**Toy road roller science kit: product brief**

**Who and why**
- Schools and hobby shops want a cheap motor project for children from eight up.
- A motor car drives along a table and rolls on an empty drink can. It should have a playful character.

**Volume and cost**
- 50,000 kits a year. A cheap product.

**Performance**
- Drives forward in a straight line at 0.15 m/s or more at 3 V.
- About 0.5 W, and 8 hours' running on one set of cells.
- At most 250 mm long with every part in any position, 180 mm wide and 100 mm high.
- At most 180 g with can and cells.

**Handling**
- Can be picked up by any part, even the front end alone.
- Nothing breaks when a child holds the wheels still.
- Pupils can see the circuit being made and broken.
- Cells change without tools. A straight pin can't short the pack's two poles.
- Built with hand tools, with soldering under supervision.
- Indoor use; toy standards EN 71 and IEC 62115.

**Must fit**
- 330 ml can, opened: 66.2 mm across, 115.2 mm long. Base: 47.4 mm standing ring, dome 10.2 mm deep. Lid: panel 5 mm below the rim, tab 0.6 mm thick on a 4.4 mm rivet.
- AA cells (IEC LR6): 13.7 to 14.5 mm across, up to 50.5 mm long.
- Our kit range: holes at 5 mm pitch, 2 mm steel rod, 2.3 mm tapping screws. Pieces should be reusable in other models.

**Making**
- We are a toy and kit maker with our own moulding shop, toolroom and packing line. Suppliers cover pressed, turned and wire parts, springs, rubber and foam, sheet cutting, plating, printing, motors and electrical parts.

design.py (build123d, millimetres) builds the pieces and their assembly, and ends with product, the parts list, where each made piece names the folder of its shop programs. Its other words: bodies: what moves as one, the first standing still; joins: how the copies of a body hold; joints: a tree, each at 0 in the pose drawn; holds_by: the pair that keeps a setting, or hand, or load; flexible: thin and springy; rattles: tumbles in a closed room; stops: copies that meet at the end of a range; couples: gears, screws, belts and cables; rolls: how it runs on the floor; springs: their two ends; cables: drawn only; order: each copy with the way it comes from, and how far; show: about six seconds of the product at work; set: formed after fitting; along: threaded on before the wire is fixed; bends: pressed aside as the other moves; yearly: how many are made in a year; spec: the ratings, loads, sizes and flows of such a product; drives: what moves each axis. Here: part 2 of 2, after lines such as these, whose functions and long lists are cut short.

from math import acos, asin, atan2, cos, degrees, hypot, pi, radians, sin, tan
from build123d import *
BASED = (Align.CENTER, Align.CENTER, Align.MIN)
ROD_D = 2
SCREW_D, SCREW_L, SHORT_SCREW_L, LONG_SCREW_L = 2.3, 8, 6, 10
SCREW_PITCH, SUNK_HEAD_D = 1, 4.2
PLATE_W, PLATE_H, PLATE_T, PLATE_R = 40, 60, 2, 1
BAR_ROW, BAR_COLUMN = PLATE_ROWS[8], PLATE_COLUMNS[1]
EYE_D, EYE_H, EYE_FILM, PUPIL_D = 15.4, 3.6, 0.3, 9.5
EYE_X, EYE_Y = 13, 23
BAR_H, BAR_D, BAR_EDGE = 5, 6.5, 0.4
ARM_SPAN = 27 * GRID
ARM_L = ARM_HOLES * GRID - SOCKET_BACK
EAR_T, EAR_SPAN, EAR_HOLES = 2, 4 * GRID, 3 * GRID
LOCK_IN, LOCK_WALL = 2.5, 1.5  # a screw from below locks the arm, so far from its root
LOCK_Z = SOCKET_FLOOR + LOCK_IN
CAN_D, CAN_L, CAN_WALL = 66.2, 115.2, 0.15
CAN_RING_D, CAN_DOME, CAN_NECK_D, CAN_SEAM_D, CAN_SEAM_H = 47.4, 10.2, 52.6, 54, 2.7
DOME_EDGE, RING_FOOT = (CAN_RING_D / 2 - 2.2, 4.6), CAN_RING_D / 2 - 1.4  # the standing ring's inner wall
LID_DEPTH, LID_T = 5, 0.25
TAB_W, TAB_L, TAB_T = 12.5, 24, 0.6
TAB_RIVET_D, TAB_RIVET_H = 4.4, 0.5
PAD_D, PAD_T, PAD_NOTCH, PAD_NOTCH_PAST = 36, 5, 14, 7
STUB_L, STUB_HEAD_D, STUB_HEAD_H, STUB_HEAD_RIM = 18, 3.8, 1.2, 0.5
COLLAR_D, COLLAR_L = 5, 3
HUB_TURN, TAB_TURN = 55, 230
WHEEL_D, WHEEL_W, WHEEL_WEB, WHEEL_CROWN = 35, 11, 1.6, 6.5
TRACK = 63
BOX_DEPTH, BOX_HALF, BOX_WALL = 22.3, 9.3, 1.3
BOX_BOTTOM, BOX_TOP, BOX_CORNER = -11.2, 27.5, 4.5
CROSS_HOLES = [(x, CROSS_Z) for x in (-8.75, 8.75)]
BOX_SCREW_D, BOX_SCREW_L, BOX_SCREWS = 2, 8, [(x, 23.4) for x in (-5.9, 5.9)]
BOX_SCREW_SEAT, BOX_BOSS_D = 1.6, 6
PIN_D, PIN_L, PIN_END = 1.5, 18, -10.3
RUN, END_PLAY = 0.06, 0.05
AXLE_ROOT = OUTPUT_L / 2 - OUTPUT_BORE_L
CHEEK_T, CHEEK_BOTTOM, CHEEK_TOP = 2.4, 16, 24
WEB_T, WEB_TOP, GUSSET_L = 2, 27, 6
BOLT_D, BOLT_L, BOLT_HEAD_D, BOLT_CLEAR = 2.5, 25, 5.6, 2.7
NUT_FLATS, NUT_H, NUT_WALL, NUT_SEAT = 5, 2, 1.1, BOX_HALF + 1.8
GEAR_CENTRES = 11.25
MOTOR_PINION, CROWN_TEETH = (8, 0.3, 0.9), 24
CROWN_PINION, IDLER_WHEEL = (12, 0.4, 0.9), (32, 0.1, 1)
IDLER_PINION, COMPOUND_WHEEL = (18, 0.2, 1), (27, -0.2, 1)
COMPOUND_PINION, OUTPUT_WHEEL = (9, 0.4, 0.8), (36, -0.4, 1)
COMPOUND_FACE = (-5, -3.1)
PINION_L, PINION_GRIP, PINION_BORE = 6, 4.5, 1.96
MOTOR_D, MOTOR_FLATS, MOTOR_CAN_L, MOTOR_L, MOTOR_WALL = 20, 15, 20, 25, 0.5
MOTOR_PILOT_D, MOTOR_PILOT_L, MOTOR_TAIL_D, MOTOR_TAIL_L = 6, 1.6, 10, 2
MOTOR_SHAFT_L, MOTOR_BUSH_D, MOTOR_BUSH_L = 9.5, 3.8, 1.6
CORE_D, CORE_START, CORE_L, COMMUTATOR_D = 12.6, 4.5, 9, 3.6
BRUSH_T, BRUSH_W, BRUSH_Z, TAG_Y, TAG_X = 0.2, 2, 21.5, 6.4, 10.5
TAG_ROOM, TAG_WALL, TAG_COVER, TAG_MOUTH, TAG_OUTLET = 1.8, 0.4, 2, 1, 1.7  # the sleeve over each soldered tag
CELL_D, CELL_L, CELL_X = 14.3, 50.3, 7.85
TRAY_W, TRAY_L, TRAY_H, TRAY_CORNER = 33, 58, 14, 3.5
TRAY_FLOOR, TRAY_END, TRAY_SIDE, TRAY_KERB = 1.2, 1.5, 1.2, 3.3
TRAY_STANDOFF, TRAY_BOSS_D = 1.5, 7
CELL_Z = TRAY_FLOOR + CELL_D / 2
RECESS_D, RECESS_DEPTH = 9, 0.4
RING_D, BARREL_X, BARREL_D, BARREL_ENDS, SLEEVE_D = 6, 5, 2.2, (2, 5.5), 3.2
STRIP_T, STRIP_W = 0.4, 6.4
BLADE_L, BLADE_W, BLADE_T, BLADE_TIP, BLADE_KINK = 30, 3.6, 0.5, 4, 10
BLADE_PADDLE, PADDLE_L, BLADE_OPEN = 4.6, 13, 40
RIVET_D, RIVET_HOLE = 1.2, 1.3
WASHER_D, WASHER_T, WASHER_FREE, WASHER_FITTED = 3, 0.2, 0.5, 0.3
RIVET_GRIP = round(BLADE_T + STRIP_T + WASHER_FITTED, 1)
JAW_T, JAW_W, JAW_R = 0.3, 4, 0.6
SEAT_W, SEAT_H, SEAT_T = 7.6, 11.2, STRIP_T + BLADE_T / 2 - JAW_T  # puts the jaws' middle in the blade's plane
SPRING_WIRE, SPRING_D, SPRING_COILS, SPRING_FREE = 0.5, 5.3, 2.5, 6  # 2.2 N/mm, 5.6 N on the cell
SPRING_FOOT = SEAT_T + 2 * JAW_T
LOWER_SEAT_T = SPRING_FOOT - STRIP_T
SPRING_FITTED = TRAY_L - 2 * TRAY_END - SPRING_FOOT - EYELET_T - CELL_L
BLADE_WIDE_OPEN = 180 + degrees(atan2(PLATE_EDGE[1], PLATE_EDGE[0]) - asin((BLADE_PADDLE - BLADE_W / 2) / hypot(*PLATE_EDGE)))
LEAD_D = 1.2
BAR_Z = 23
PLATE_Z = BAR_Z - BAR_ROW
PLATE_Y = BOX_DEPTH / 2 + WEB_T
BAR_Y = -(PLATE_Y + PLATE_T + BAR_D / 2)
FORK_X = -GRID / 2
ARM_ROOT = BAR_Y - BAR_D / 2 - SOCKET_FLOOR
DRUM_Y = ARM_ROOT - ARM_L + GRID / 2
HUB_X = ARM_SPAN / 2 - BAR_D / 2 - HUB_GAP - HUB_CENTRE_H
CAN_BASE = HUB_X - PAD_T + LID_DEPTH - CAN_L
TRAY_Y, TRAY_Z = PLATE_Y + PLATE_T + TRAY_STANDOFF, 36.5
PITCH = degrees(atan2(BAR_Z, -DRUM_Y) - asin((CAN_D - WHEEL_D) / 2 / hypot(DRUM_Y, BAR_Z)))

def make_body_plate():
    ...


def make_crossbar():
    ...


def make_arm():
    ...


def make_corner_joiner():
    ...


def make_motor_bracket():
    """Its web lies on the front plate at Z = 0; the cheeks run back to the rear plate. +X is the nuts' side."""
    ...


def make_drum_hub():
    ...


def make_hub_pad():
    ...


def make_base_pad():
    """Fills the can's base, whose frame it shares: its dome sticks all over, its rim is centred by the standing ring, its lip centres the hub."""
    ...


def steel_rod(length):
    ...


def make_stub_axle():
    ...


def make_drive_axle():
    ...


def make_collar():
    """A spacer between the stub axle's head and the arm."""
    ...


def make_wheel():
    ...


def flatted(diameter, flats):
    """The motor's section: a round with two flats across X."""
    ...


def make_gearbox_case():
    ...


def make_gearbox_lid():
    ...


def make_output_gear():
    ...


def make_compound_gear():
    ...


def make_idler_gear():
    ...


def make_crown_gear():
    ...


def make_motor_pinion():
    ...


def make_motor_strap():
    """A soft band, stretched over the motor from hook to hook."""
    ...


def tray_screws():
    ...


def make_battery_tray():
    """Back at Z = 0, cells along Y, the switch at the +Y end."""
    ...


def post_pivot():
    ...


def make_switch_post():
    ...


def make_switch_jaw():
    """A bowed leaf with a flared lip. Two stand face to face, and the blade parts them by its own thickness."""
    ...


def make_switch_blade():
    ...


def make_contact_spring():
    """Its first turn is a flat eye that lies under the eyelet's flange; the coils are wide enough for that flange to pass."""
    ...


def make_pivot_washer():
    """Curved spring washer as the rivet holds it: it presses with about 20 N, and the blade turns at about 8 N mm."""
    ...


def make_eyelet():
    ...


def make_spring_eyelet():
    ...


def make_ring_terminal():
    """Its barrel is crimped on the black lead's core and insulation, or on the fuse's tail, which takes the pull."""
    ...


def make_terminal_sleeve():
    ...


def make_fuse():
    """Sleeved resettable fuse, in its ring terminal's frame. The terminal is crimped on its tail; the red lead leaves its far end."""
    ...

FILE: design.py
def make_tag_sleeve():
    """Soft sleeve as it lies over a motor tag and its soldered lead, in the brush's frame.
    Its narrow mouth grips the tag's root; a hole in its side lets the lead out."""
    start, grip = MOTOR_FLATS / 2, 0.06
    width = BRUSH_W - grip
    with BuildPart() as sleeve:
        with BuildSketch(Plane.YZ.offset(start)):
            with Locations((TAG_Y + TAG_ROOM / 2, 0)):
                RectangleRounded(TAG_ROOM + 2 * TAG_WALL, width + 2 * TAG_WALL, 0.6)
        extrude(amount=TAG_X + TAG_COVER - start)
        # Mouth
        with BuildSketch(Plane.YZ.offset(start)):
            with Locations((TAG_Y + BRUSH_T / 2, 0)):
                Rectangle(BRUSH_T - grip, width)
        extrude(amount=TAG_MOUTH, mode=Mode.SUBTRACT)
        # Room for the soldered joint, and the lead's way out
        with BuildSketch(Plane.YZ.offset(start + TAG_MOUTH)):
            with Locations((TAG_Y + TAG_ROOM / 2, 0)):
                Rectangle(TAG_ROOM, width)
        extrude(amount=TAG_X, mode=Mode.SUBTRACT)
        with Locations((start + TAG_MOUTH, TAG_Y, -BRUSH_W)):
            Box(TAG_OUTLET, TAG_ROOM, BRUSH_W, align=(Align.MIN, Align.MIN, Align.MIN), mode=Mode.SUBTRACT)
    return sleeve.part


def make_pivot_rivet():
    grip, head_r, head_h = RIVET_GRIP, 0.87 * RIVET_D, 0.6 * RIVET_D
    with BuildPart() as rivet:
        with BuildSketch(Plane.XZ):
            with BuildLine():
                Polyline((head_r, 0), (RIVET_D / 2, 0), (RIVET_D / 2, -grip), (head_r, -grip))
                TangentArc((0, head_h), (head_r, 0), tangent=(1, 0))
                TangentArc((0, -grip - head_h), (head_r, -grip), tangent=(1, 0))
                Line((0, head_h), (0, -grip - head_h))
            make_face()
        revolve(axis=Axis.Z)
    return rivet.part


def make_cell():
    with BuildPart() as cell:
        Cylinder(CELL_D / 2, CELL_L - 1.2, align=BASED)
        chamfer(cell.edges().filter_by(GeomType.CIRCLE), 0.45)
        Cylinder(2.55, CELL_L, align=BASED)
    return cell.part


def tapping_screw(d, length):
    head_r, head_h = 0.95 * d, 0.83 * d
    with BuildPart(mode=Mode.PRIVATE) as screw:
        with BuildSketch(Plane.XZ):
            with BuildLine():
                Polyline((0.63 * d, head_h), (0, head_h), (0, -length), (0.1 * d, -length), (d / 2, 0.8 * d - length), (d / 2, 0), (head_r, 0), (head_r, head_h / 2))
                TangentArc((head_r, head_h / 2), (0.63 * d, head_h), tangent=(0, 1))
            make_face()
        revolve(axis=Axis.Z)
        for turn in (0, 90):
            with BuildSketch(Plane.XZ.rotated((0, 0, turn))):
                Polygon((-0.55 * d, head_h), (-0.15 * d, head_h / 3), (0.15 * d, head_h / 3), (0.55 * d, head_h), align=None)
            extrude(amount=0.11 * d, both=True, mode=Mode.SUBTRACT)
    return screw.part


def make_kit_screw():
    with BuildPart() as screw:
        add(tapping_screw(SCREW_D, SCREW_L))
    return screw.part


def make_lock_screw():
    with BuildPart() as screw:
        add(tapping_screw(SCREW_D, SHORT_SCREW_L))
    return screw.part


def make_fork_screw():
    """Countersunk, for plastics; Z = 0 is the top of its head."""
    r, head = SCREW_D / 2, SUNK_HEAD_D / 2
    with BuildPart() as screw:
        with BuildSketch(Plane.XZ):
            Polygon((0, 0), (0, -LONG_SCREW_L), (0.1 * SCREW_D, -LONG_SCREW_L), (r, 0.8 * SCREW_D - LONG_SCREW_L), (r, r - head), (head, 0), align=None)
        revolve(axis=Axis.Z)
        for turn in (0, 90):
            with BuildSketch(Plane.XZ.rotated((0, 0, turn))):
                Polygon((-r, 0), (-0.3 * r, -r), (0.3 * r, -r), (r, 0), align=None)
            extrude(amount=0.11 * SCREW_D, both=True, mode=Mode.SUBTRACT)
    return screw.part


def make_motor_bolt():
    r, head = BOLT_D / 2, BOLT_HEAD_D / 2
    with BuildPart() as bolt:
        with BuildSketch(Plane.XZ):
            Polygon((0, 0), (0, -BOLT_L), (0.8 * r, -BOLT_L), (r, 0.2 * r - BOLT_L), (r, r - head), (head, 0), align=None)
        revolve(axis=Axis.Z)
        with BuildSketch():
            RegularPolygon(0.6 * r, 6, major_radius=False)
        extrude(amount=-1.1, mode=Mode.SUBTRACT)
    return bolt.part


def make_motor_nut():
    with BuildPart() as nut:
        with BuildSketch():
            RegularPolygon(NUT_FLATS / 2, 6, major_radius=False)
            Circle(BOLT_D / 2, mode=Mode.SUBTRACT)
        extrude(amount=NUT_H)
    return nut.part


def make_gearbox_screw():
    with BuildPart() as screw:
        add(tapping_screw(BOX_SCREW_D, BOX_SCREW_L))
    return screw.part


def make_gear_pin():
    with BuildPart() as pin:
        Cylinder(PIN_D / 2, PIN_L, align=BASED)
        chamfer(pin.edges().filter_by(GeomType.CIRCLE), 0.1 * PIN_D)
    return pin.part


def make_motor_case():
    with BuildPart() as case:
        extrude(flatted(MOTOR_D, MOTOR_FLATS), amount=MOTOR_CAN_L)
        fillet(case.edges().group_by(Axis.Z)[0], 0.6)
        with BuildSketch(Plane.XY.offset(MOTOR_WALL)):
            add(flatted(MOTOR_D - 2 * MOTOR_WALL, MOTOR_FLATS - 2 * MOTOR_WALL))
        extrude(amount=MOTOR_CAN_L, mode=Mode.SUBTRACT)
        with BuildSketch():
            Circle(MOTOR_PILOT_D / 2)
        extrude(amount=-MOTOR_PILOT_L)
        Hole(MOTOR_BUSH_D / 2)
    return case.part


def make_motor_magnet():
    with BuildPart() as magnet:
        with BuildSketch(Plane.XY.offset(CORE_START - 1.5)):
            Circle(MOTOR_D / 2 - MOTOR_WALL)
            Circle(CORE_D / 2 + 0.4, mode=Mode.SUBTRACT)
            Rectangle(MOTOR_FLATS - 3, MOTOR_D, align=(Align.CENTER, Align.MIN), mode=Mode.INTERSECT)
        extrude(amount=CORE_L + 3)
    return magnet.part


def brush_outline():
    """A leaf from the commutator out through the cap's flat side, where it is the solder tag."""
    r = COMMUTATOR_D / 2
    path = [(-1.5, r), (1, r), (4, TAG_Y), (TAG_X, TAG_Y)]
    with BuildSketch(mode=Mode.PRIVATE) as leaf:
        Polygon(*path, *[(x - BRUSH_T / 2, y + BRUSH_T) for x, y in reversed(path)], align=None)
    return leaf.sketch


def make_motor_brush():
    with BuildPart() as brush:
        extrude(brush_outline(), amount=BRUSH_W / 2, both=True)
        with Locations(Plane.XZ), Locations((TAG_X - 1.2, 0)):
            Cylinder(0.5, MOTOR_D, mode=Mode.SUBTRACT)
    return brush.part


def make_motor_cap():
    with BuildPart() as cap:
        with BuildSketch(Plane.XY.offset(MOTOR_CAN_L)):
            add(flatted(MOTOR_D, MOTOR_FLATS))
        extrude(amount=MOTOR_L - MOTOR_CAN_L)
        fillet(cap.edges().group_by(Axis.Z)[-1], 1.2)
        with BuildSketch(Plane.XY.offset(MOTOR_CAN_L)):
            add(flatted(MOTOR_D - 2 * MOTOR_WALL, MOTOR_FLATS - 2 * MOTOR_WALL))
        extrude(amount=-2)
        with BuildSketch(Plane.XY.offset(MOTOR_L)):
            Circle(MOTOR_TAIL_D / 2)
        extrude(amount=MOTOR_TAIL_L)
        with BuildSketch(Plane.XY.offset(MOTOR_L - MOTOR_BUSH_L)):
            add(flatted(MOTOR_D - 3, MOTOR_FLATS - 3))
        extrude(amount=-MOTOR_L, mode=Mode.SUBTRACT)
        Cylinder(MOTOR_BUSH_D / 2, MOTOR_L, align=BASED, mode=Mode.SUBTRACT)
        with Locations((MOTOR_FLATS / 2, 0, BRUSH_Z)), GridLocations(0, 2 * TAG_Y + BRUSH_T, 1, 2):
            Box(2 * (MOTOR_FLATS / 2 - 4), BRUSH_T, BRUSH_W, mode=Mode.SUBTRACT)
    return cap.part


def make_motor_bush():
    with BuildPart() as bush:
        with BuildSketch():
            Circle(MOTOR_BUSH_D / 2)
            Circle(ROD_D / 2 + 0.02, mode=Mode.SUBTRACT)
        extrude(amount=MOTOR_BUSH_L)
    return bush.part


def make_motor_rotor():
    """Shaft with a thrust collar and the three-pole stack of laminations."""
    with BuildPart() as rotor:
        with Locations((0, 0, -MOTOR_SHAFT_L)):
            add(steel_rod(MOTOR_SHAFT_L + MOTOR_L - END_PLAY))
        with BuildSketch(Plane.XY.offset(CORE_START)):
            Circle(CORE_D / 2)
            Circle(CORE_D / 2 - 0.9, mode=Mode.SUBTRACT)
            with PolarLocations(CORE_D / 2, 3, 60):
                Rectangle(4, 1.6, mode=Mode.SUBTRACT)
            with PolarLocations(CORE_D / 4, 3):
                Rectangle(CORE_D / 2 - 1, 1.8)
            Circle(ROD_D)
        extrude(amount=CORE_L)
        with Locations((0, 0, END_PLAY)):
            Cylinder(MOTOR_BUSH_D / 2 - 0.3, 1, align=BASED)
    return rotor.part


def make_motor_coil():
    with BuildPart() as coil:
        with BuildSketch(Plane.YZ.offset(ROD_D + 0.1)):
            with Locations((0, CORE_START + CORE_L / 2)):
                RectangleRounded(5.2, CORE_L + 3.4, 2.2)
                Rectangle(1.8, CORE_L, mode=Mode.SUBTRACT)
        extrude(amount=2.6)
    return coil.part


def make_motor_commutator():
    start = CORE_START + CORE_L + 3
    length = MOTOR_L - MOTOR_BUSH_L - END_PLAY - start
    with BuildPart() as commutator:
        with Locations((0, 0, start)):
            Cylinder(COMMUTATOR_D / 2, length, align=BASED)
            with PolarLocations(COMMUTATOR_D / 2, 3):
                Box(0.6, 0.25, length, align=BASED, mode=Mode.SUBTRACT)
            Cylinder(COMMUTATOR_D - 0.8, 1.2, align=BASED)
        Hole(ROD_D / 2, MOTOR_L)
    return commutator.part


def make_can_body():
    r, ring, neck = CAN_D / 2, CAN_RING_D / 2, CAN_NECK_D / 2
    top = CAN_L - CAN_SEAM_H

    def skin(t):
        dome_edge = (DOME_EDGE[0] + t, DOME_EDGE[1] + t)
        TangentArc((0, CAN_DOME + t), dome_edge, tangent=(1, 0))
        FilletPolyline(dome_edge, (RING_FOOT + t, t), (ring + 1.2 - t / 2, t), (ring + 2.6 - t, 3.4 + t), (r - t, 7.5 + t / 2), (r - t, CAN_L - 17.2), (neck - t, top - 2.6), (neck - t, top),
                       radius=[1.2 - t, 1.2 - t, 2 + t, 5 - t, 10 - t, 3 + t])

    with BuildPart() as can:
        with BuildSketch(Plane.XZ):
            with BuildLine():
                skin(0)
                skin(CAN_WALL)
                Line((0, CAN_DOME), (0, CAN_DOME + CAN_WALL))
                Line((neck, top), (neck - CAN_WALL, top))
            make_face()
        revolve(axis=Axis.Z)
    return can.part


def make_can_lid():
    """Double seam, countersink and panel, opened; Z = 0 is the can's base."""
    seam, panel, t = CAN_SEAM_D / 2, CAN_L - LID_DEPTH, LID_T
    with BuildPart() as lid:
        with BuildSketch(Plane.XZ) as section:
            Polygon((0, panel), (seam - 4, panel), (seam - 3.5, panel - 1.6), (seam - 2.5, panel - 1.6), (seam - 1.2, CAN_L), (seam, CAN_L),
                    (seam, CAN_L - CAN_SEAM_H), (seam - 1.4, CAN_L - CAN_SEAM_H), (seam - 2.3, panel - 1.6 - t), (seam - 3.7, panel - 1.6 - t),
                    (seam - 4.2, panel - t), (0, panel - t), align=None)
            fillet(section.vertices().filter_by(lambda v: v.X > seam - 0.1 or v.Y > CAN_L - 0.1), 0.45)
        revolve(axis=Axis.Z)
        with BuildSketch(Plane.XY.offset(panel)):
            with Locations((-TAB_W, 0)):
                Ellipse(6, 9)
        extrude(amount=-2 * t, mode=Mode.SUBTRACT)
        with Locations((0, 0, panel)):
            Cylinder(1.5, TAB_T, align=BASED)  # the tab's rivet
        with Locations((0, 0, panel + TAB_T)):
            Cylinder(TAB_RIVET_D / 2, TAB_RIVET_H, align=BASED)
    return lid.part


def make_can_tab():
    with BuildPart() as tab:
        with BuildSketch(Plane.XY.offset(CAN_L - LID_DEPTH)):
            with Locations((TAB_L / 2 - 5, 0)):
                RectangleRounded(TAB_L, TAB_W, 5.5)
            with Locations((TAB_L / 2, 0)):
                RectangleRounded(8, TAB_W - 4, 3, mode=Mode.SUBTRACT)
            Circle(1.5, mode=Mode.SUBTRACT)
        extrude(amount=TAB_T)
    return tab.part


def make_eye_back():
    with BuildPart() as back:
        Cylinder(EYE_D / 2, 2 * EYE_FILM, align=BASED)
    return back.part


def make_eye_dome():
    with BuildPart() as dome:
        for inset, mode in ((0, Mode.ADD), (EYE_FILM, Mode.SUBTRACT)):
            with BuildSketch(Plane.XZ):
                with Locations((0, 2 * EYE_FILM)):
                    Ellipse(EYE_D / 2 - inset, EYE_H - 2 * EYE_FILM - inset)
                    Rectangle(EYE_D, EYE_H, align=Align.MIN, mode=Mode.INTERSECT)
            revolve(axis=Axis.Z, mode=mode)
    return dome.part


def make_eye_pupil():
    with BuildPart() as pupil:
        with Locations((0, 0, 2 * EYE_FILM)):
            Cylinder(PUPIL_D / 2, EYE_FILM, align=BASED)
    return pupil.part


# Places. RIGHT, LEFT, FORWARD and BACKWARD turn a piece's Z that way and its Y up.
CHASSIS = Pos(0, 0, WHEEL_D / 2) * Rot(PITCH, 0, 0)
RIGHT, FORWARD = Location(Plane.YZ), Location(Plane.XZ)
LEFT, BACKWARD = Rot(0, 0, 180) * RIGHT, Rot(0, 0, 180) * FORWARD
SIDES = (RIGHT, LEFT)
GEAR_PIN = CHASSIS * Pos(0, 0, GEAR_CENTRES) * RIGHT
MOTOR = CHASSIS * Pos(0, 0, BOX_TOP)
BRACKET = CHASSIS * Pos(0, -PLATE_Y) * BACKWARD
FRONT_PLATE = CHASSIS * Pos(0, -PLATE_Y, PLATE_Z) * FORWARD
REAR_PLATE = CHASSIS * Pos(0, PLATE_Y + PLATE_T, PLATE_Z) * FORWARD
EYES = [FRONT_PLATE * Pos(x, EYE_Y, PLATE_T) for x in (EYE_X, -EYE_X)]
ARM_XS = (FORK_X + ARM_SPAN / 2, FORK_X - ARM_SPAN / 2)
JOINERS = [CHASSIS * Pos(x, BAR_Y - BAR_D / 2, BAR_Z) * FORWARD for x in ARM_XS]
DRUM = CHASSIS * Pos(FORK_X, DRUM_Y, BAR_Z)
CAN = DRUM * RIGHT * Pos(0, 0, CAN_BASE) * Rot(0, 0, TAB_TURN)
TRAY = CHASSIS * Pos(0, TRAY_Y, TRAY_Z) * BACKWARD
# Inner faces of the tray's end walls at each cell, Z toward the cell: top left, top right, bottom left, bottom right
TERMINALS = [TRAY * Location(Plane(origin=(x, end * (TRAY_L / 2 - TRAY_END), CELL_Z), x_dir=(1, 0, 0), z_dir=(0, -end, 0)))
             for end in (1, -1) for x in (CELL_X, -CELL_X)]
POST = TERMINALS[0] * Pos(0, 0, STRIP_T) * Rot(0, 180, 0)
JAWS = [TERMINALS[1] * Pos(0, 0, SEAT_T + JAW_T) * Rot(0, turn, 0) for turn in (180, 0)]
SPRINGS = [TERMINALS[1] * Pos(0, 0, SPRING_FOOT), TERMINALS[2] * Pos(0, 0, LOWER_SEAT_T)]
RINGS = [place * Pos(0, 0, RECESS_DEPTH - TRAY_END) * Rot(0, 180, turn) for place, turn in zip(TERMINALS[2:], (0, 180))]
PIVOT = POST * Pos(*post_pivot(), -BLADE_T)


def at(place, x=0, y=0, z=0):
    return list((place * Pos(x, y, z)).position)


def way(x, y, z):
    """A direction of the chassis, in the product's frame."""
    return list(Vector(x, y, z).rotate(Axis.X, PITCH))


if __name__ == "__main__":
    body_plate, joiner, arm = make_body_plate(), make_corner_joiner(), make_arm()
    hub, stub_axle, collar, wheel, drive_axle = make_drum_hub(), make_stub_axle(), make_collar(), make_wheel(), make_drive_axle()
    kit_screw, lock_screw, fork_screw, gearbox_screw = make_kit_screw(), make_lock_screw(), make_fork_screw(), make_gearbox_screw()
    bolt, nut = make_motor_bolt(), make_motor_nut()
    eyelet, spring_eyelet, terminal, sleeve = make_eyelet(), make_spring_eyelet(), make_ring_terminal(), make_terminal_sleeve()
    magnet, brush, bush, coil = make_motor_magnet(), make_motor_brush(), make_motor_bush(), make_motor_coil()
    eye_back, eye_dome, eye_pupil = make_eye_back(), make_eye_dome(), make_eye_pupil()
    cell, spring, jaw, tag_sleeve = make_cell(), make_contact_spring(), make_switch_jaw(), make_tag_sleeve()
    assembly = Compound(children=[
        CHASSIS * LEFT * make_gearbox_case(),  # Gearbox case-1
        CHASSIS * RIGHT * make_gearbox_lid(),  # Gearbox lid-1
        *[CHASSIS * RIGHT * Pos(x, y, BOX_SCREW_SEAT) * gearbox_screw for x, y in BOX_SCREWS],  # Gearbox screw
        GEAR_PIN * Pos(0, 0, PIN_END) * make_gear_pin(),  # Gear pin-1
        CHASSIS * RIGHT * make_output_gear(),  # Output gear-1
        GEAR_PIN * make_compound_gear(),  # Compound gear-1
        CHASSIS * RIGHT * make_idler_gear(),  # Idler gear-1
        GEAR_PIN * make_crown_gear(),  # Crown gear-1
        MOTOR * Pos(0, 0, PINION_GRIP - PINION_L - MOTOR_SHAFT_L) * make_motor_pinion(),  # Motor pinion-1
        MOTOR * make_motor_case(),  # Motor case-1
        MOTOR * make_motor_cap(),  # Motor cap-1
        *[MOTOR * Rot(0, 0, turn) * magnet for turn in (0, 180)],  # Motor magnet
        *[MOTOR * Pos(0, 0, BRUSH_Z) * Rot(turn, 0, 0) * brush for turn in (0, 180)],  # Motor brush
        *[MOTOR * Pos(0, 0, z) * bush for z in (-MOTOR_BUSH_L, MOTOR_L - MOTOR_BUSH_L)],  # Motor bush
        MOTOR * make_motor_rotor(),  # Motor rotor-1
        *[MOTOR * Rot(0, 0, turn) * coil for turn in (0, 120, 240)],  # Motor coil
        MOTOR * make_motor_commutator(),  # Motor commutator-1
        MOTOR * make_motor_strap(),  # Motor strap-1
        BRACKET * make_motor_bracket(),  # Motor bracket-1
        *[CHASSIS * RIGHT * Pos(x, y, BOX_HALF + CHEEK_T) * bolt for x, y in CROSS_HOLES],  # Motor bolt
        *[CHASSIS * RIGHT * Pos(x, y, -NUT_SEAT - NUT_H) * nut for x, y in CROSS_HOLES],  # Motor nut
        *[CHASSIS * side * Pos(0, 0, AXLE_ROOT) * drive_axle for side in SIDES],  # Drive axle
        *[CHASSIS * side * Pos(0, 0, (TRACK - WHEEL_W) / 2) * wheel for side in SIDES],  # Wheel
        *[place * body_plate for place in (FRONT_PLATE, REAR_PLATE)],  # Body plate
        *[place * eye_back for place in EYES],  # Eye back
        *[place * eye_dome for place in EYES],  # Eye dome
        *[place * Pos(0, (PUPIL_D - EYE_D) / 2 + 1.2 * EYE_FILM) * eye_pupil for place in EYES],  # Eye pupil
        CHASSIS * Pos(FORK_X, BAR_Y, BAR_Z) * FORWARD * make_crossbar(),  # Crossbar-1
        *[BRACKET * Pos(x, BAR_Z, WEB_T - 0.1) * fork_screw for x in (BAR_COLUMN, -BAR_COLUMN)],  # Fork screw
        *[place * joiner for place in JOINERS],  # Corner joiner
        *[place * Pos(x, 0, EAR_T) * kit_screw for place in JOINERS for x in (EAR_HOLES / 2, -EAR_HOLES / 2)],  # Kit screw
        *[CHASSIS * Pos(x, ARM_ROOT - ARM_L / 2, BAR_Z) * LEFT * arm for x in ARM_XS],  # Arm
        *[place * Pos(0, -BAR_H / 2 - LOCK_WALL, LOCK_Z) * Rot(90, 0, 0) * lock_screw for place in JOINERS],  # Lock screw
        CAN * make_can_body(),  # Can body-1
        CAN * make_can_lid(),  # Can lid-1
        CAN * make_can_tab(),  # Can tab-1
        DRUM * RIGHT * Pos(0, 0, HUB_X - PAD_T) * Rot(0, 0, TAB_TURN) * make_hub_pad(),  # Hub pad-1
        CAN * make_base_pad(),  # Base pad-1
        *[DRUM * side * Pos(0, 0, HUB_X) * Rot(0, 0, HUB_TURN) * hub for side in SIDES],  # Drum hub
        *[DRUM * side * Pos(0, 0, HUB_X) * stub_axle for side in SIDES],  # Stub axle
        *[DRUM * side * Pos(0, 0, HUB_X + STUB_L - COLLAR_L) * collar for side in SIDES],  # Collar
        TRAY * make_battery_tray(),  # Battery tray-1
        *[TRAY * Pos(x, y, TRAY_FLOOR - TRAY_STANDOFF) * kit_screw for x, y in tray_screws()],  # Kit screw
        POST * make_switch_post(),  # Switch post-1
        *[place * jaw for place in JAWS],  # Switch jaw
        PIVOT * Rot(0, 0, BLADE_OPEN) * make_switch_blade(),  # Switch blade-1
        PIVOT * Pos(0, 0, BLADE_T + STRIP_T) * make_pivot_washer(),  # Pivot washer-1
        PIVOT * Pos(0, 0, RIVET_GRIP) * make_pivot_rivet(),  # Pivot rivet-1
        *[place * eyelet for place in (TERMINALS[0] * Pos(0, 0, STRIP_T), TERMINALS[3])],  # Eyelet
        *[place * Pos(0, 0, SPRING_WIRE) * spring_eyelet for place in SPRINGS],  # Spring eyelet
        *[place * terminal for place in RINGS],  # Ring terminal
        *[place * sleeve for place in RINGS],  # Terminal sleeve
        RINGS[1] * make_fuse(),  # Fuse-1
        *[MOTOR * Pos(0, 0, BRUSH_Z) * Rot(turn, 0, 0) * tag_sleeve for turn in (0, 180)],  # Tag sleeve
        *[place * spring for place in SPRINGS],  # Contact spring
        *[place * Pos(0, 0, SPRING_FITTED) * cell for place in SPRINGS],  # Cell
    ])

X, UP, DOWN, AHEAD, BEHIND = [1, 0, 0], way(0, 0, 1), way(0, 0, -1), way(0, -1, 0), way(0, 1, 0)
MINUS_X = [-1, 0, 0]
YELLOW, BLUE, WHITE = "#ffd21e plastic", "#2aa8ee plastic", "#f2f2ea plastic"
MOTOR_UNIT = "TT gear motor 3 V 0.5 W, 48:1 gearbox, double shaft bored for 2 mm axles"
CAN_UNIT, EYE_UNIT = "empty 330 ml drink can", "self-adhesive googly eye 15 mm"
TERMINAL_UNIT = "insulated crimp ring terminal 2.6 mm, angled"
STATOR = ["Motor case-1", "Motor cap-1", "Motor magnet-1", "Motor magnet-2", "Motor brush-1", "Motor brush-2", "Motor bush-1", "Motor bush-2"]
ROTOR = ["Motor rotor-1", "Motor coil-1", "Motor coil-2", "Motor coil-3", "Motor commutator-1"]
GEARBOX = ["Gearbox case-1", "Gearbox lid-1", "Gearbox screw-1", "Gearbox screw-2", "Gear pin-1", "Motor strap-1",
           "Output gear-1", "Compound gear-1", "Idler gear-1", "Crown gear-1", "Motor pinion-1"]
STALL_TORQUE = 0.039
LEAD_X, LEAD_Y = CELL_X - BARREL_X, TRAY_Y + CELL_Z
CAN_PARTS = ["Can body-1", "Can lid-1", "Can tab-1"]


def both(*names):
    return [f"{name}-{k}" for name in names for k in (1, 2)]


def lead(*points):
    return [["chassis", at(CHASSIS, *point), way(*direction)] for point, direction in points]


product = {
    "name": "Can roller compactor, a science kit",
    "yearly": 50000,
    "pieces": {
        "Body plate": {"folder": "body_plate", "material": "ABS", "finish": BLUE},
        "Motor bracket": {"folder": "motor_bracket", "material": "ABS", "finish": BLUE},
        "Crossbar": {"folder": "crossbar", "material": "ABS", "finish": YELLOW},
        "Arm": {"folder": "arm", "material": "ABS", "finish": YELLOW},
        "Corner joiner": {"folder": "corner_joiner", "material": "ABS", "finish": YELLOW},
        "Drum hub": {"folder": "drum_hub", "material": "ABS", "finish": YELLOW},
        "Hub pad": {"folder": "hub_pad", "material": "foam", "finish": "black foam"},
        "Base pad": {"folder": "base_pad", "material": "foam", "finish": "black foam"},
        "Stub axle": {"folder": "stub_axle", "material": "cold-heading steel C10C", "finish": "nickel"},
        "Collar": {"folder": "collar", "material": "HDPE", "finish": "#ff5a1e plastic"},
        "Wheel": {"folder": "wheel", "material": "PP", "finish": "#7fe03a plastic"},
        "Drive axle": {"folder": "drive_axle", "material": "bolt steel 23MnB4", "finish": "nickel"},
        "Battery tray": {"folder": "battery_tray", "material": "ABS", "finish": "black plastic"},
        "Switch post": {"folder": "switch_post", "material": "brass C260", "finish": "brass"},
        "Switch jaw": {"folder": "switch_jaw", "material": "phosphor bronze", "finish": "bronze", "flexible": True},
        "Switch blade": {"folder": "switch_blade", "material": "steel DC01", "finish": "nickel"},
        "Contact spring": {"bought": f"AA battery contact, coil compression spring with rivet eye, wire {SPRING_WIRE}, outer {SPRING_D}, free length {SPRING_FREE}",
                           "material": "spring steel", "finish": "nickel", "flexible": True},
        "Kit screw": {"bought": f"TAPPING {SCREW_D}x{SCREW_L}"},
        "Lock screw": {"bought": f"TAPPING {SCREW_D}x{SHORT_SCREW_L}"},
        "Fork screw": {"bought": f"countersunk tapping screw for plastics {SCREW_D}x{LONG_SCREW_L}", "material": "bolt steel 23MnB4", "finish": "zinc steel",
                       "threads": [{"male": True, "d": SCREW_D, "pitch": -SCREW_PITCH, "from": [0, 0, (SCREW_D - SUNK_HEAD_D) / 2], "to": [0, 0, -LONG_SCREW_L]}]},
        "Motor bolt": {"bought": f"ISO10642 M{BOLT_D}x{BOLT_L}"},
        "Motor nut": {"bought": f"ISO4032 M{BOLT_D}"},
        "Pivot rivet": {"bought": f"RIVET {RIVET_D}x{RIVET_GRIP}"},
        "Pivot washer": {"bought": f"curved spring washer {RIVET_HOLE} x {WASHER_D} x {WASHER_T}, free height {WASHER_FREE} (DIN 137 A)",
                         "material": "spring steel", "finish": "nickel", "flexible": True},
        "Eyelet": {"bought": "brass eyelet 2.5 x 3.5, star set", "material": "brass C260", "finish": "brass", "set": True},
        "Spring eyelet": {"bought": "brass eyelet 2.5 x 4.5, star set", "material": "brass C260", "finish": "brass", "set": True},
        "Ring terminal": {"bought": TERMINAL_UNIT, "material": "brass C260", "finish": "tin"},
        "Terminal sleeve": {"bought": TERMINAL_UNIT, "material": "PVC", "finish": "red plastic"},
        "Fuse": {"bought": "resettable fuse, holds 0.9 A, trips at 1.8 A, sleeved, with 1.2 mm tail", "material": "PVC", "finish": YELLOW, "grams": 0.9},
        "Tag sleeve": {"bought": "soft PVC sleeve 5 mm long, with a slit mouth for a 2 x 0.2 mm tag and a side hole for the lead", "material": "PVC", "finish": "black plastic", "flexible": True},
        "Cell": {"bought": "CELL AA", "grams": 23},
        "Gearbox case": {"bought": MOTOR_UNIT, "material": "ABS", "finish": "#f5d020 plastic"},
        "Gearbox lid": {"bought": MOTOR_UNIT, "material": "ABS", "finish": "#f5d020 plastic"},
        "Gearbox screw": {"bought": MOTOR_UNIT, "material": "bolt steel 23MnB4", "finish": "zinc steel",
                          "threads": [{"male": True, "d": BOX_SCREW_D, "pitch": -0.9, "from": [0, 0, 0], "to": [0, 0, -BOX_SCREW_L]}]},
        "Gear pin": {"bought": MOTOR_UNIT, "material": "hardened shaft steel", "finish": "steel"},
        "Motor pinion": {"bought": MOTOR_UNIT, "material": "acetal (POM)", "finish": WHITE},
        "Crown gear": {"bought": MOTOR_UNIT, "material": "PA6", "finish": WHITE},
        "Idler gear": {"bought": MOTOR_UNIT, "material": "acetal (POM)", "finish": WHITE},
        "Compound gear": {"bought": MOTOR_UNIT, "material": "PA6", "finish": WHITE},
        "Output gear": {"bought": MOTOR_UNIT, "material": "acetal (POM)", "finish": WHITE},
        "Motor strap": {"bought": MOTOR_UNIT, "material": "PVC", "finish": "clear", "flexible": True},
        "Motor case": {"bought": MOTOR_UNIT, "material": "steel DC01", "finish": "zinc steel", "grams": 5},
        "Motor cap": {"bought": MOTOR_UNIT, "material": "PA6", "finish": "black plastic", "grams": 0.9},
        "Motor magnet": {"bought": MOTOR_UNIT, "material": "ferrite", "finish": "dark grey paint", "grams": 2.2},
        "Motor brush": {"bought": MOTOR_UNIT, "material": "phosphor bronze", "finish": "brass", "grams": 0.05},
        "Motor bush": {"bought": MOTOR_UNIT, "material": "sintered bronze", "finish": "bronze", "grams": 0.1},
        "Motor rotor": {"bought": MOTOR_UNIT, "material": "electrical steel M400-50A", "finish": "steel", "grams": 4.5},
        "Motor coil": {"bought": MOTOR_UNIT, "material": "copper", "finish": "copper", "grams": 0.6},
        "Motor commutator": {"bought": MOTOR_UNIT, "material": "copper", "finish": "copper", "grams": 0.2},
        "Can body": {"bought": CAN_UNIT, "material": "aluminium 3003-H14", "finish": "#e81c1c paint", "grams": 9.7},
        "Can lid": {"bought": CAN_UNIT, "material": "aluminium 5052-H32", "finish": "aluminium", "grams": 2.6},
        "Can tab": {"bought": CAN_UNIT, "material": "aluminium 5052-H32", "finish": "aluminium", "grams": 0.3},
        "Eye back": {"bought": EYE_UNIT, "material": "PS", "finish": "white plastic", "grams": 0.1},
        "Eye dome": {"bought": EYE_UNIT, "material": "PET", "finish": "clear", "grams": 0.08},
        "Eye pupil": {"bought": EYE_UNIT, "material": "PS", "finish": "black plastic", "grams": 0.02, "rattles": True},
    },
    "bodies": {
        "chassis": ["Gearbox case-1"],
        "axle": ["Output gear-1", *both("Drive axle", "Wheel")],
        "compound": ["Compound gear-1"],
        "idler": ["Idler gear-1"],
        "crown": ["Crown gear-1"],
        "rotor": [*ROTOR, "Motor pinion-1"],
        "drum": [*CAN_PARTS, "Hub pad-1", "Base pad-1", *both("Drum hub", "Stub axle", "Collar")],
        "blade": ["Switch blade-1"],
    },
    "joins": [
        *[[axle_, "Output gear-1", "press"] for axle_ in both("Drive axle")],
        *[[f"{a}-{k}", f"{b}-{k}", "press"] for k in (1, 2) for a, b in (("Wheel", "Drive axle"), ("Arm", "Corner joiner"), ("Stub axle", "Drum hub"))],
        ["Hub pad-1", "Drum hub-1", "glue"],
        ["Hub pad-1", "Can lid-1", "glue"],
        ["Base pad-1", "Drum hub-2", "glue"],
        ["Base pad-1", "Can body-1", "glue"],
        *[[eye, "Body plate-1", "glue"] for eye in both("Eye back")],
        *[[eyelet_, "Battery tray-1", "stake"] for eyelet_ in both("Eyelet", "Spring eyelet")],
        ["Eyelet-1", "Switch post-1", "stake"],
        *[["Spring eyelet-1", jaw_, "stake"] for jaw_ in both("Switch jaw")],
        ["Spring eyelet-2", "Ring terminal-1", "stake"],
        ["Eyelet-2", "Ring terminal-2", "stake"],
        ["Fuse-1", "Ring terminal-2", "press"],
        *[[f"Tag sleeve-{k}", f"Motor brush-{k}", "press"] for k in (1, 2)],
        *[[f"Spring eyelet-{k}", f"Contact spring-{k}", "stake"] for k in (1, 2)],
        *[[cell_, "Battery tray-1", "snap"] for cell_ in both("Cell")],
    ],
    "joints": [
        {"name": "drive axle", "type": "hinge", "on": "chassis", "moves": "axle", "at": at(CHASSIS), "axis": X},
        {"name": "compound gear", "type": "hinge", "on": "chassis", "moves": "compound", "at": at(GEAR_PIN, z=COMPOUND_FACE[0]), "axis": X},
        {"name": "idler gear", "type": "hinge", "on": "chassis", "moves": "idler", "at": at(CHASSIS), "axis": X},
        {"name": "crown gear", "type": "hinge", "on": "chassis", "moves": "crown", "at": at(GEAR_PIN), "axis": X},
        {"name": "motor rotor", "type": "hinge", "on": "chassis", "moves": "rotor", "at": at(MOTOR), "axis": UP},
        {"name": "drum", "type": "hinge", "on": "chassis", "moves": "drum", "at": at(DRUM), "axis": X},
        {"name": "switch", "type": "hinge", "on": "chassis", "moves": "blade", "at": at(PIVOT), "axis": UP,
         "range": [-BLADE_OPEN, BLADE_WIDE_OPEN - BLADE_OPEN], "holds_by": ["Switch blade-1", "Switch post-1"]},
    ],
    "stops": [{"joint": "switch", "at": -BLADE_OPEN, "between": ["Switch blade-1", "Battery tray-1"]},
              {"joint": "switch", "at": BLADE_WIDE_OPEN - BLADE_OPEN, "between": ["Switch blade-1", "Body plate-2"]}],
    "bends": [[jaw_, "Switch blade-1"] for jaw_ in both("Switch jaw")],
    "springs": [{"copy": copy, "from": ["chassis", at(place)], "to": ["chassis", at(place, z=SPRING_FITTED)]} for copy, place in zip(both("Contact spring"), SPRINGS)],
    "couples": [
        {"follows": "compound gear", "drive": "drive axle", "ratio": -OUTPUT_WHEEL[0] / COMPOUND_PINION[0], "between": ["Compound gear-1", "Output gear-1"]},
        {"follows": "idler gear", "drive": "compound gear", "ratio": -COMPOUND_WHEEL[0] / IDLER_PINION[0], "between": ["Idler gear-1", "Compound gear-1"]},
        {"follows": "crown gear", "drive": "idler gear", "ratio": -IDLER_WHEEL[0] / CROWN_PINION[0], "between": ["Crown gear-1", "Idler gear-1"]},
        {"follows": "motor rotor", "drive": "crown gear", "ratio": -CROWN_TEETH / MOTOR_PINION[0], "between": ["Motor pinion-1", "Crown gear-1"]},
    ],
    # 4800 rpm at 3 V through 48 to 1: 100 rpm, 0.18 m/s on the floor
    "drives": [{"joint": "drive axle", "by": ["Motor case-1", "Motor rotor-1"], "rated": 0.015, "peak": STALL_TORQUE, "speed": 600, "brake": False}],
    "rolls": {"along": [0, -1, 0], "wheels": [["drive axle", *both("Wheel")], ["drum", "Can body-1"]], "driven_by": "drive axle"},
    # One rail: 3 V from two AA cells, 0.16 A running and 1 A stalled, on 26 AWG leads (2 A). No driver, brake, encoder or sensor.
    # Right cell's plus, eyelet, terminal, fuse, red lead, rear brush; front brush, black lead, terminal, eyelet, spring, left cell's minus.
    # A short between the wells bypasses the fuse: alkaline cells only. The guard stands well over the poles' bare metal and between them, so no straight pin touches both.
    # The knife switch is the link between the two cells, so lifting its blade stops the motor.
    "cables": [
        {"d": LEAD_D, "finish": "red plastic", "through": lead(
            ((17.5, LEAD_Y, -2.6), (1, 0, 0)), ((19, LEAD_Y, -2.6), (1, 0, 0)), ((22.9, LEAD_Y, -1), (0.7, 0, 0.7)), ((24.5, 24.7, 2.9), (0, -0.2, 1)),
            ((21.6, 20.8, 13), (-0.2, -0.35, 0.9)), ((19, 16, 25), (-0.55, -0.1, 0.8)),
            ((13.5, 15.9, 32.5), (-0.65, 0, 0.75)), ((9.6, 12.6, 39), (-0.2, -0.65, 0.75)), ((9.4, 7, 48.6), (0, -0.3, 1)))},
        {"d": LEAD_D, "finish": "black plastic", "through": lead(
            ((-LEAD_X, LEAD_Y, 4), (0, 0, -1)), ((-LEAD_X, LEAD_Y, 1.5), (0, 0, -1)), ((2, 21.5, -3), (1, -0.6, -0.1)), ((11, 19.5, -2.8), (1, -0.1, 0.1)), ((23.5, 19, 14), (0.1, -0.1, 1)), ((19, 16, 39), (-0.6, -0.05, 0.8)),
            ((12.5, 15.9, 46), (-0.6, 0, 0.8)), ((8.6, 12.2, 57), (-0.1, -0.25, 1)), ((7.8, 7.5, 69.5), (0, -1, 0)),
            ((8, 1.5, 62), (0.1, -0.7, -1)), ((9.4, -6.6, 55), (0, -0.4, -1)), ((9.4, -7.1, 49), (0, 0, -1)))},
    ],
    "order": [
        {"put": GEARBOX + STATOR + ROTOR},
        {"group": "front", "steps": [
            {"put": ["Motor bracket-1"]},
            {"put": ["Body plate-1"], "from": AHEAD, "travel": 15},
            {"put": ["Crossbar-1"], "from": AHEAD, "travel": 15},
            {"put": both("Fork screw"), "from": BEHIND, "travel": 40}]},
        {"put": ["@front"], "from": AHEAD, "travel": 30},
        {"put": both("Motor nut"), "from": MINUS_X, "travel": 15},
        {"put": both("Motor bolt"), "from": X, "travel": 40},
        # The other end of the output shaft is backed while each axle is pressed home
        *[{"put": [f"{part}-{k}"], "from": side, "travel": 15} for part in ("Drive axle", "Wheel") for k, side in ((1, X), (2, MINUS_X))],
        {"put": both("Corner joiner"), "from": AHEAD, "travel": 15},
        {"put": [f"Kit screw-{k}" for k in (1, 2, 3, 4)], "from": AHEAD, "travel": 25},

        *[{"put": [f"Eye back-{k}", f"Eye pupil-{k}", f"Eye dome-{k}"], "from": AHEAD, "travel": 10} for k in (1, 2)],
        {"group": "holder", "steps": [
            {"put": ["Battery tray-1"]},
            {"group": "switch", "steps": [
                {"put": ["Switch post-1"]},
                {"put": ["Switch blade-1"], "from": DOWN, "travel": 5},
                {"put": ["Pivot washer-1"], "from": UP, "travel": 5},
                {"put": ["Pivot rivet-1"], "from": UP, "travel": 5}]},
            {"put": ["@switch"], "from": BEHIND, "travel": 20},
            *[{"put": [jaw_], "path": [way(0, 0, -2), way(0, 20, 0)]} for jaw_ in both("Switch jaw")],
            *[{"put": [f"Ring terminal-{k}", f"Terminal sleeve-{k}"], "from": DOWN, "travel": 10} for k in (1, 2)],
            {"put": ["Fuse-1"], "from": DOWN, "travel": 10},
            {"put": ["Contact spring-1"], "path": [way(0, 0, -2), way(0, 20, 0)]},
            {"put": ["Contact spring-2"], "path": [way(0, 0, 2), way(0, 20, 0)]},
            {"put": ["Eyelet-1", "Spring eyelet-1"], "from": DOWN, "travel": 8},
            {"put": ["Eyelet-2", "Spring eyelet-2"], "from": UP, "travel": 8}]},
        # The leads go through the rear plate's window and are soldered to the motor's tags while plate and holder still lie beside it
        {"put": both("Tag sleeve"), "from": X, "travel": 10},
        {"put": ["Body plate-2"], "from": BEHIND, "travel": 15},
        {"put": ["@holder"], "from": BEHIND, "travel": 25},
        {"put": ["Kit screw-5", "Kit screw-6"], "from": BEHIND, "travel": 25},
        # Each stub axle stands on its head while its hub is pressed on; only then is anything stuck to the can
        *[{"group": f"drum end {k}", "steps": [
            {"put": [f"Stub axle-{k}"]},
            *[{"put": [part], "from": inward, "travel": 25} for part in (f"Collar-{k}", f"Arm-{k}", f"Drum hub-{k}", pad_)]]}
          for k, inward, pad_ in ((1, MINUS_X, "Hub pad-1"), (2, X, "Base pad-1"))],
        {"group": "roller", "steps": [
            {"put": CAN_PARTS},
            {"put": ["@drum end 1"], "from": X, "travel": 25},
            {"put": ["@drum end 2"], "from": MINUS_X, "travel": 25}]},
        {"put": ["@roller"], "from": AHEAD, "travel": 25},
        {"put": both("Lock screw"), "from": DOWN, "travel": 25},
        {"put": ["Cell-1"], "path": [way(0, 0, 0.4), way(0, 25, 0)]},
        {"put": ["Cell-2"], "path": [way(0, 0, -0.4), way(0, 25, 0)]},
    ],
    "show": [
        {"move": {"switch": -BLADE_OPEN}, "seconds": 1},
        {"move": {"drive axle": 720}, "seconds": 4, "steady": True},
        {"move": {"switch": 0}, "seconds": 1},
    ],
    "spec": {
        "grams": 150,
        "volts": 3, "watts": 0.5, "run_hours": 8,
        "loads": [{"joint": "drive axle", "newton_metres": STALL_TORQUE}],
    },
}
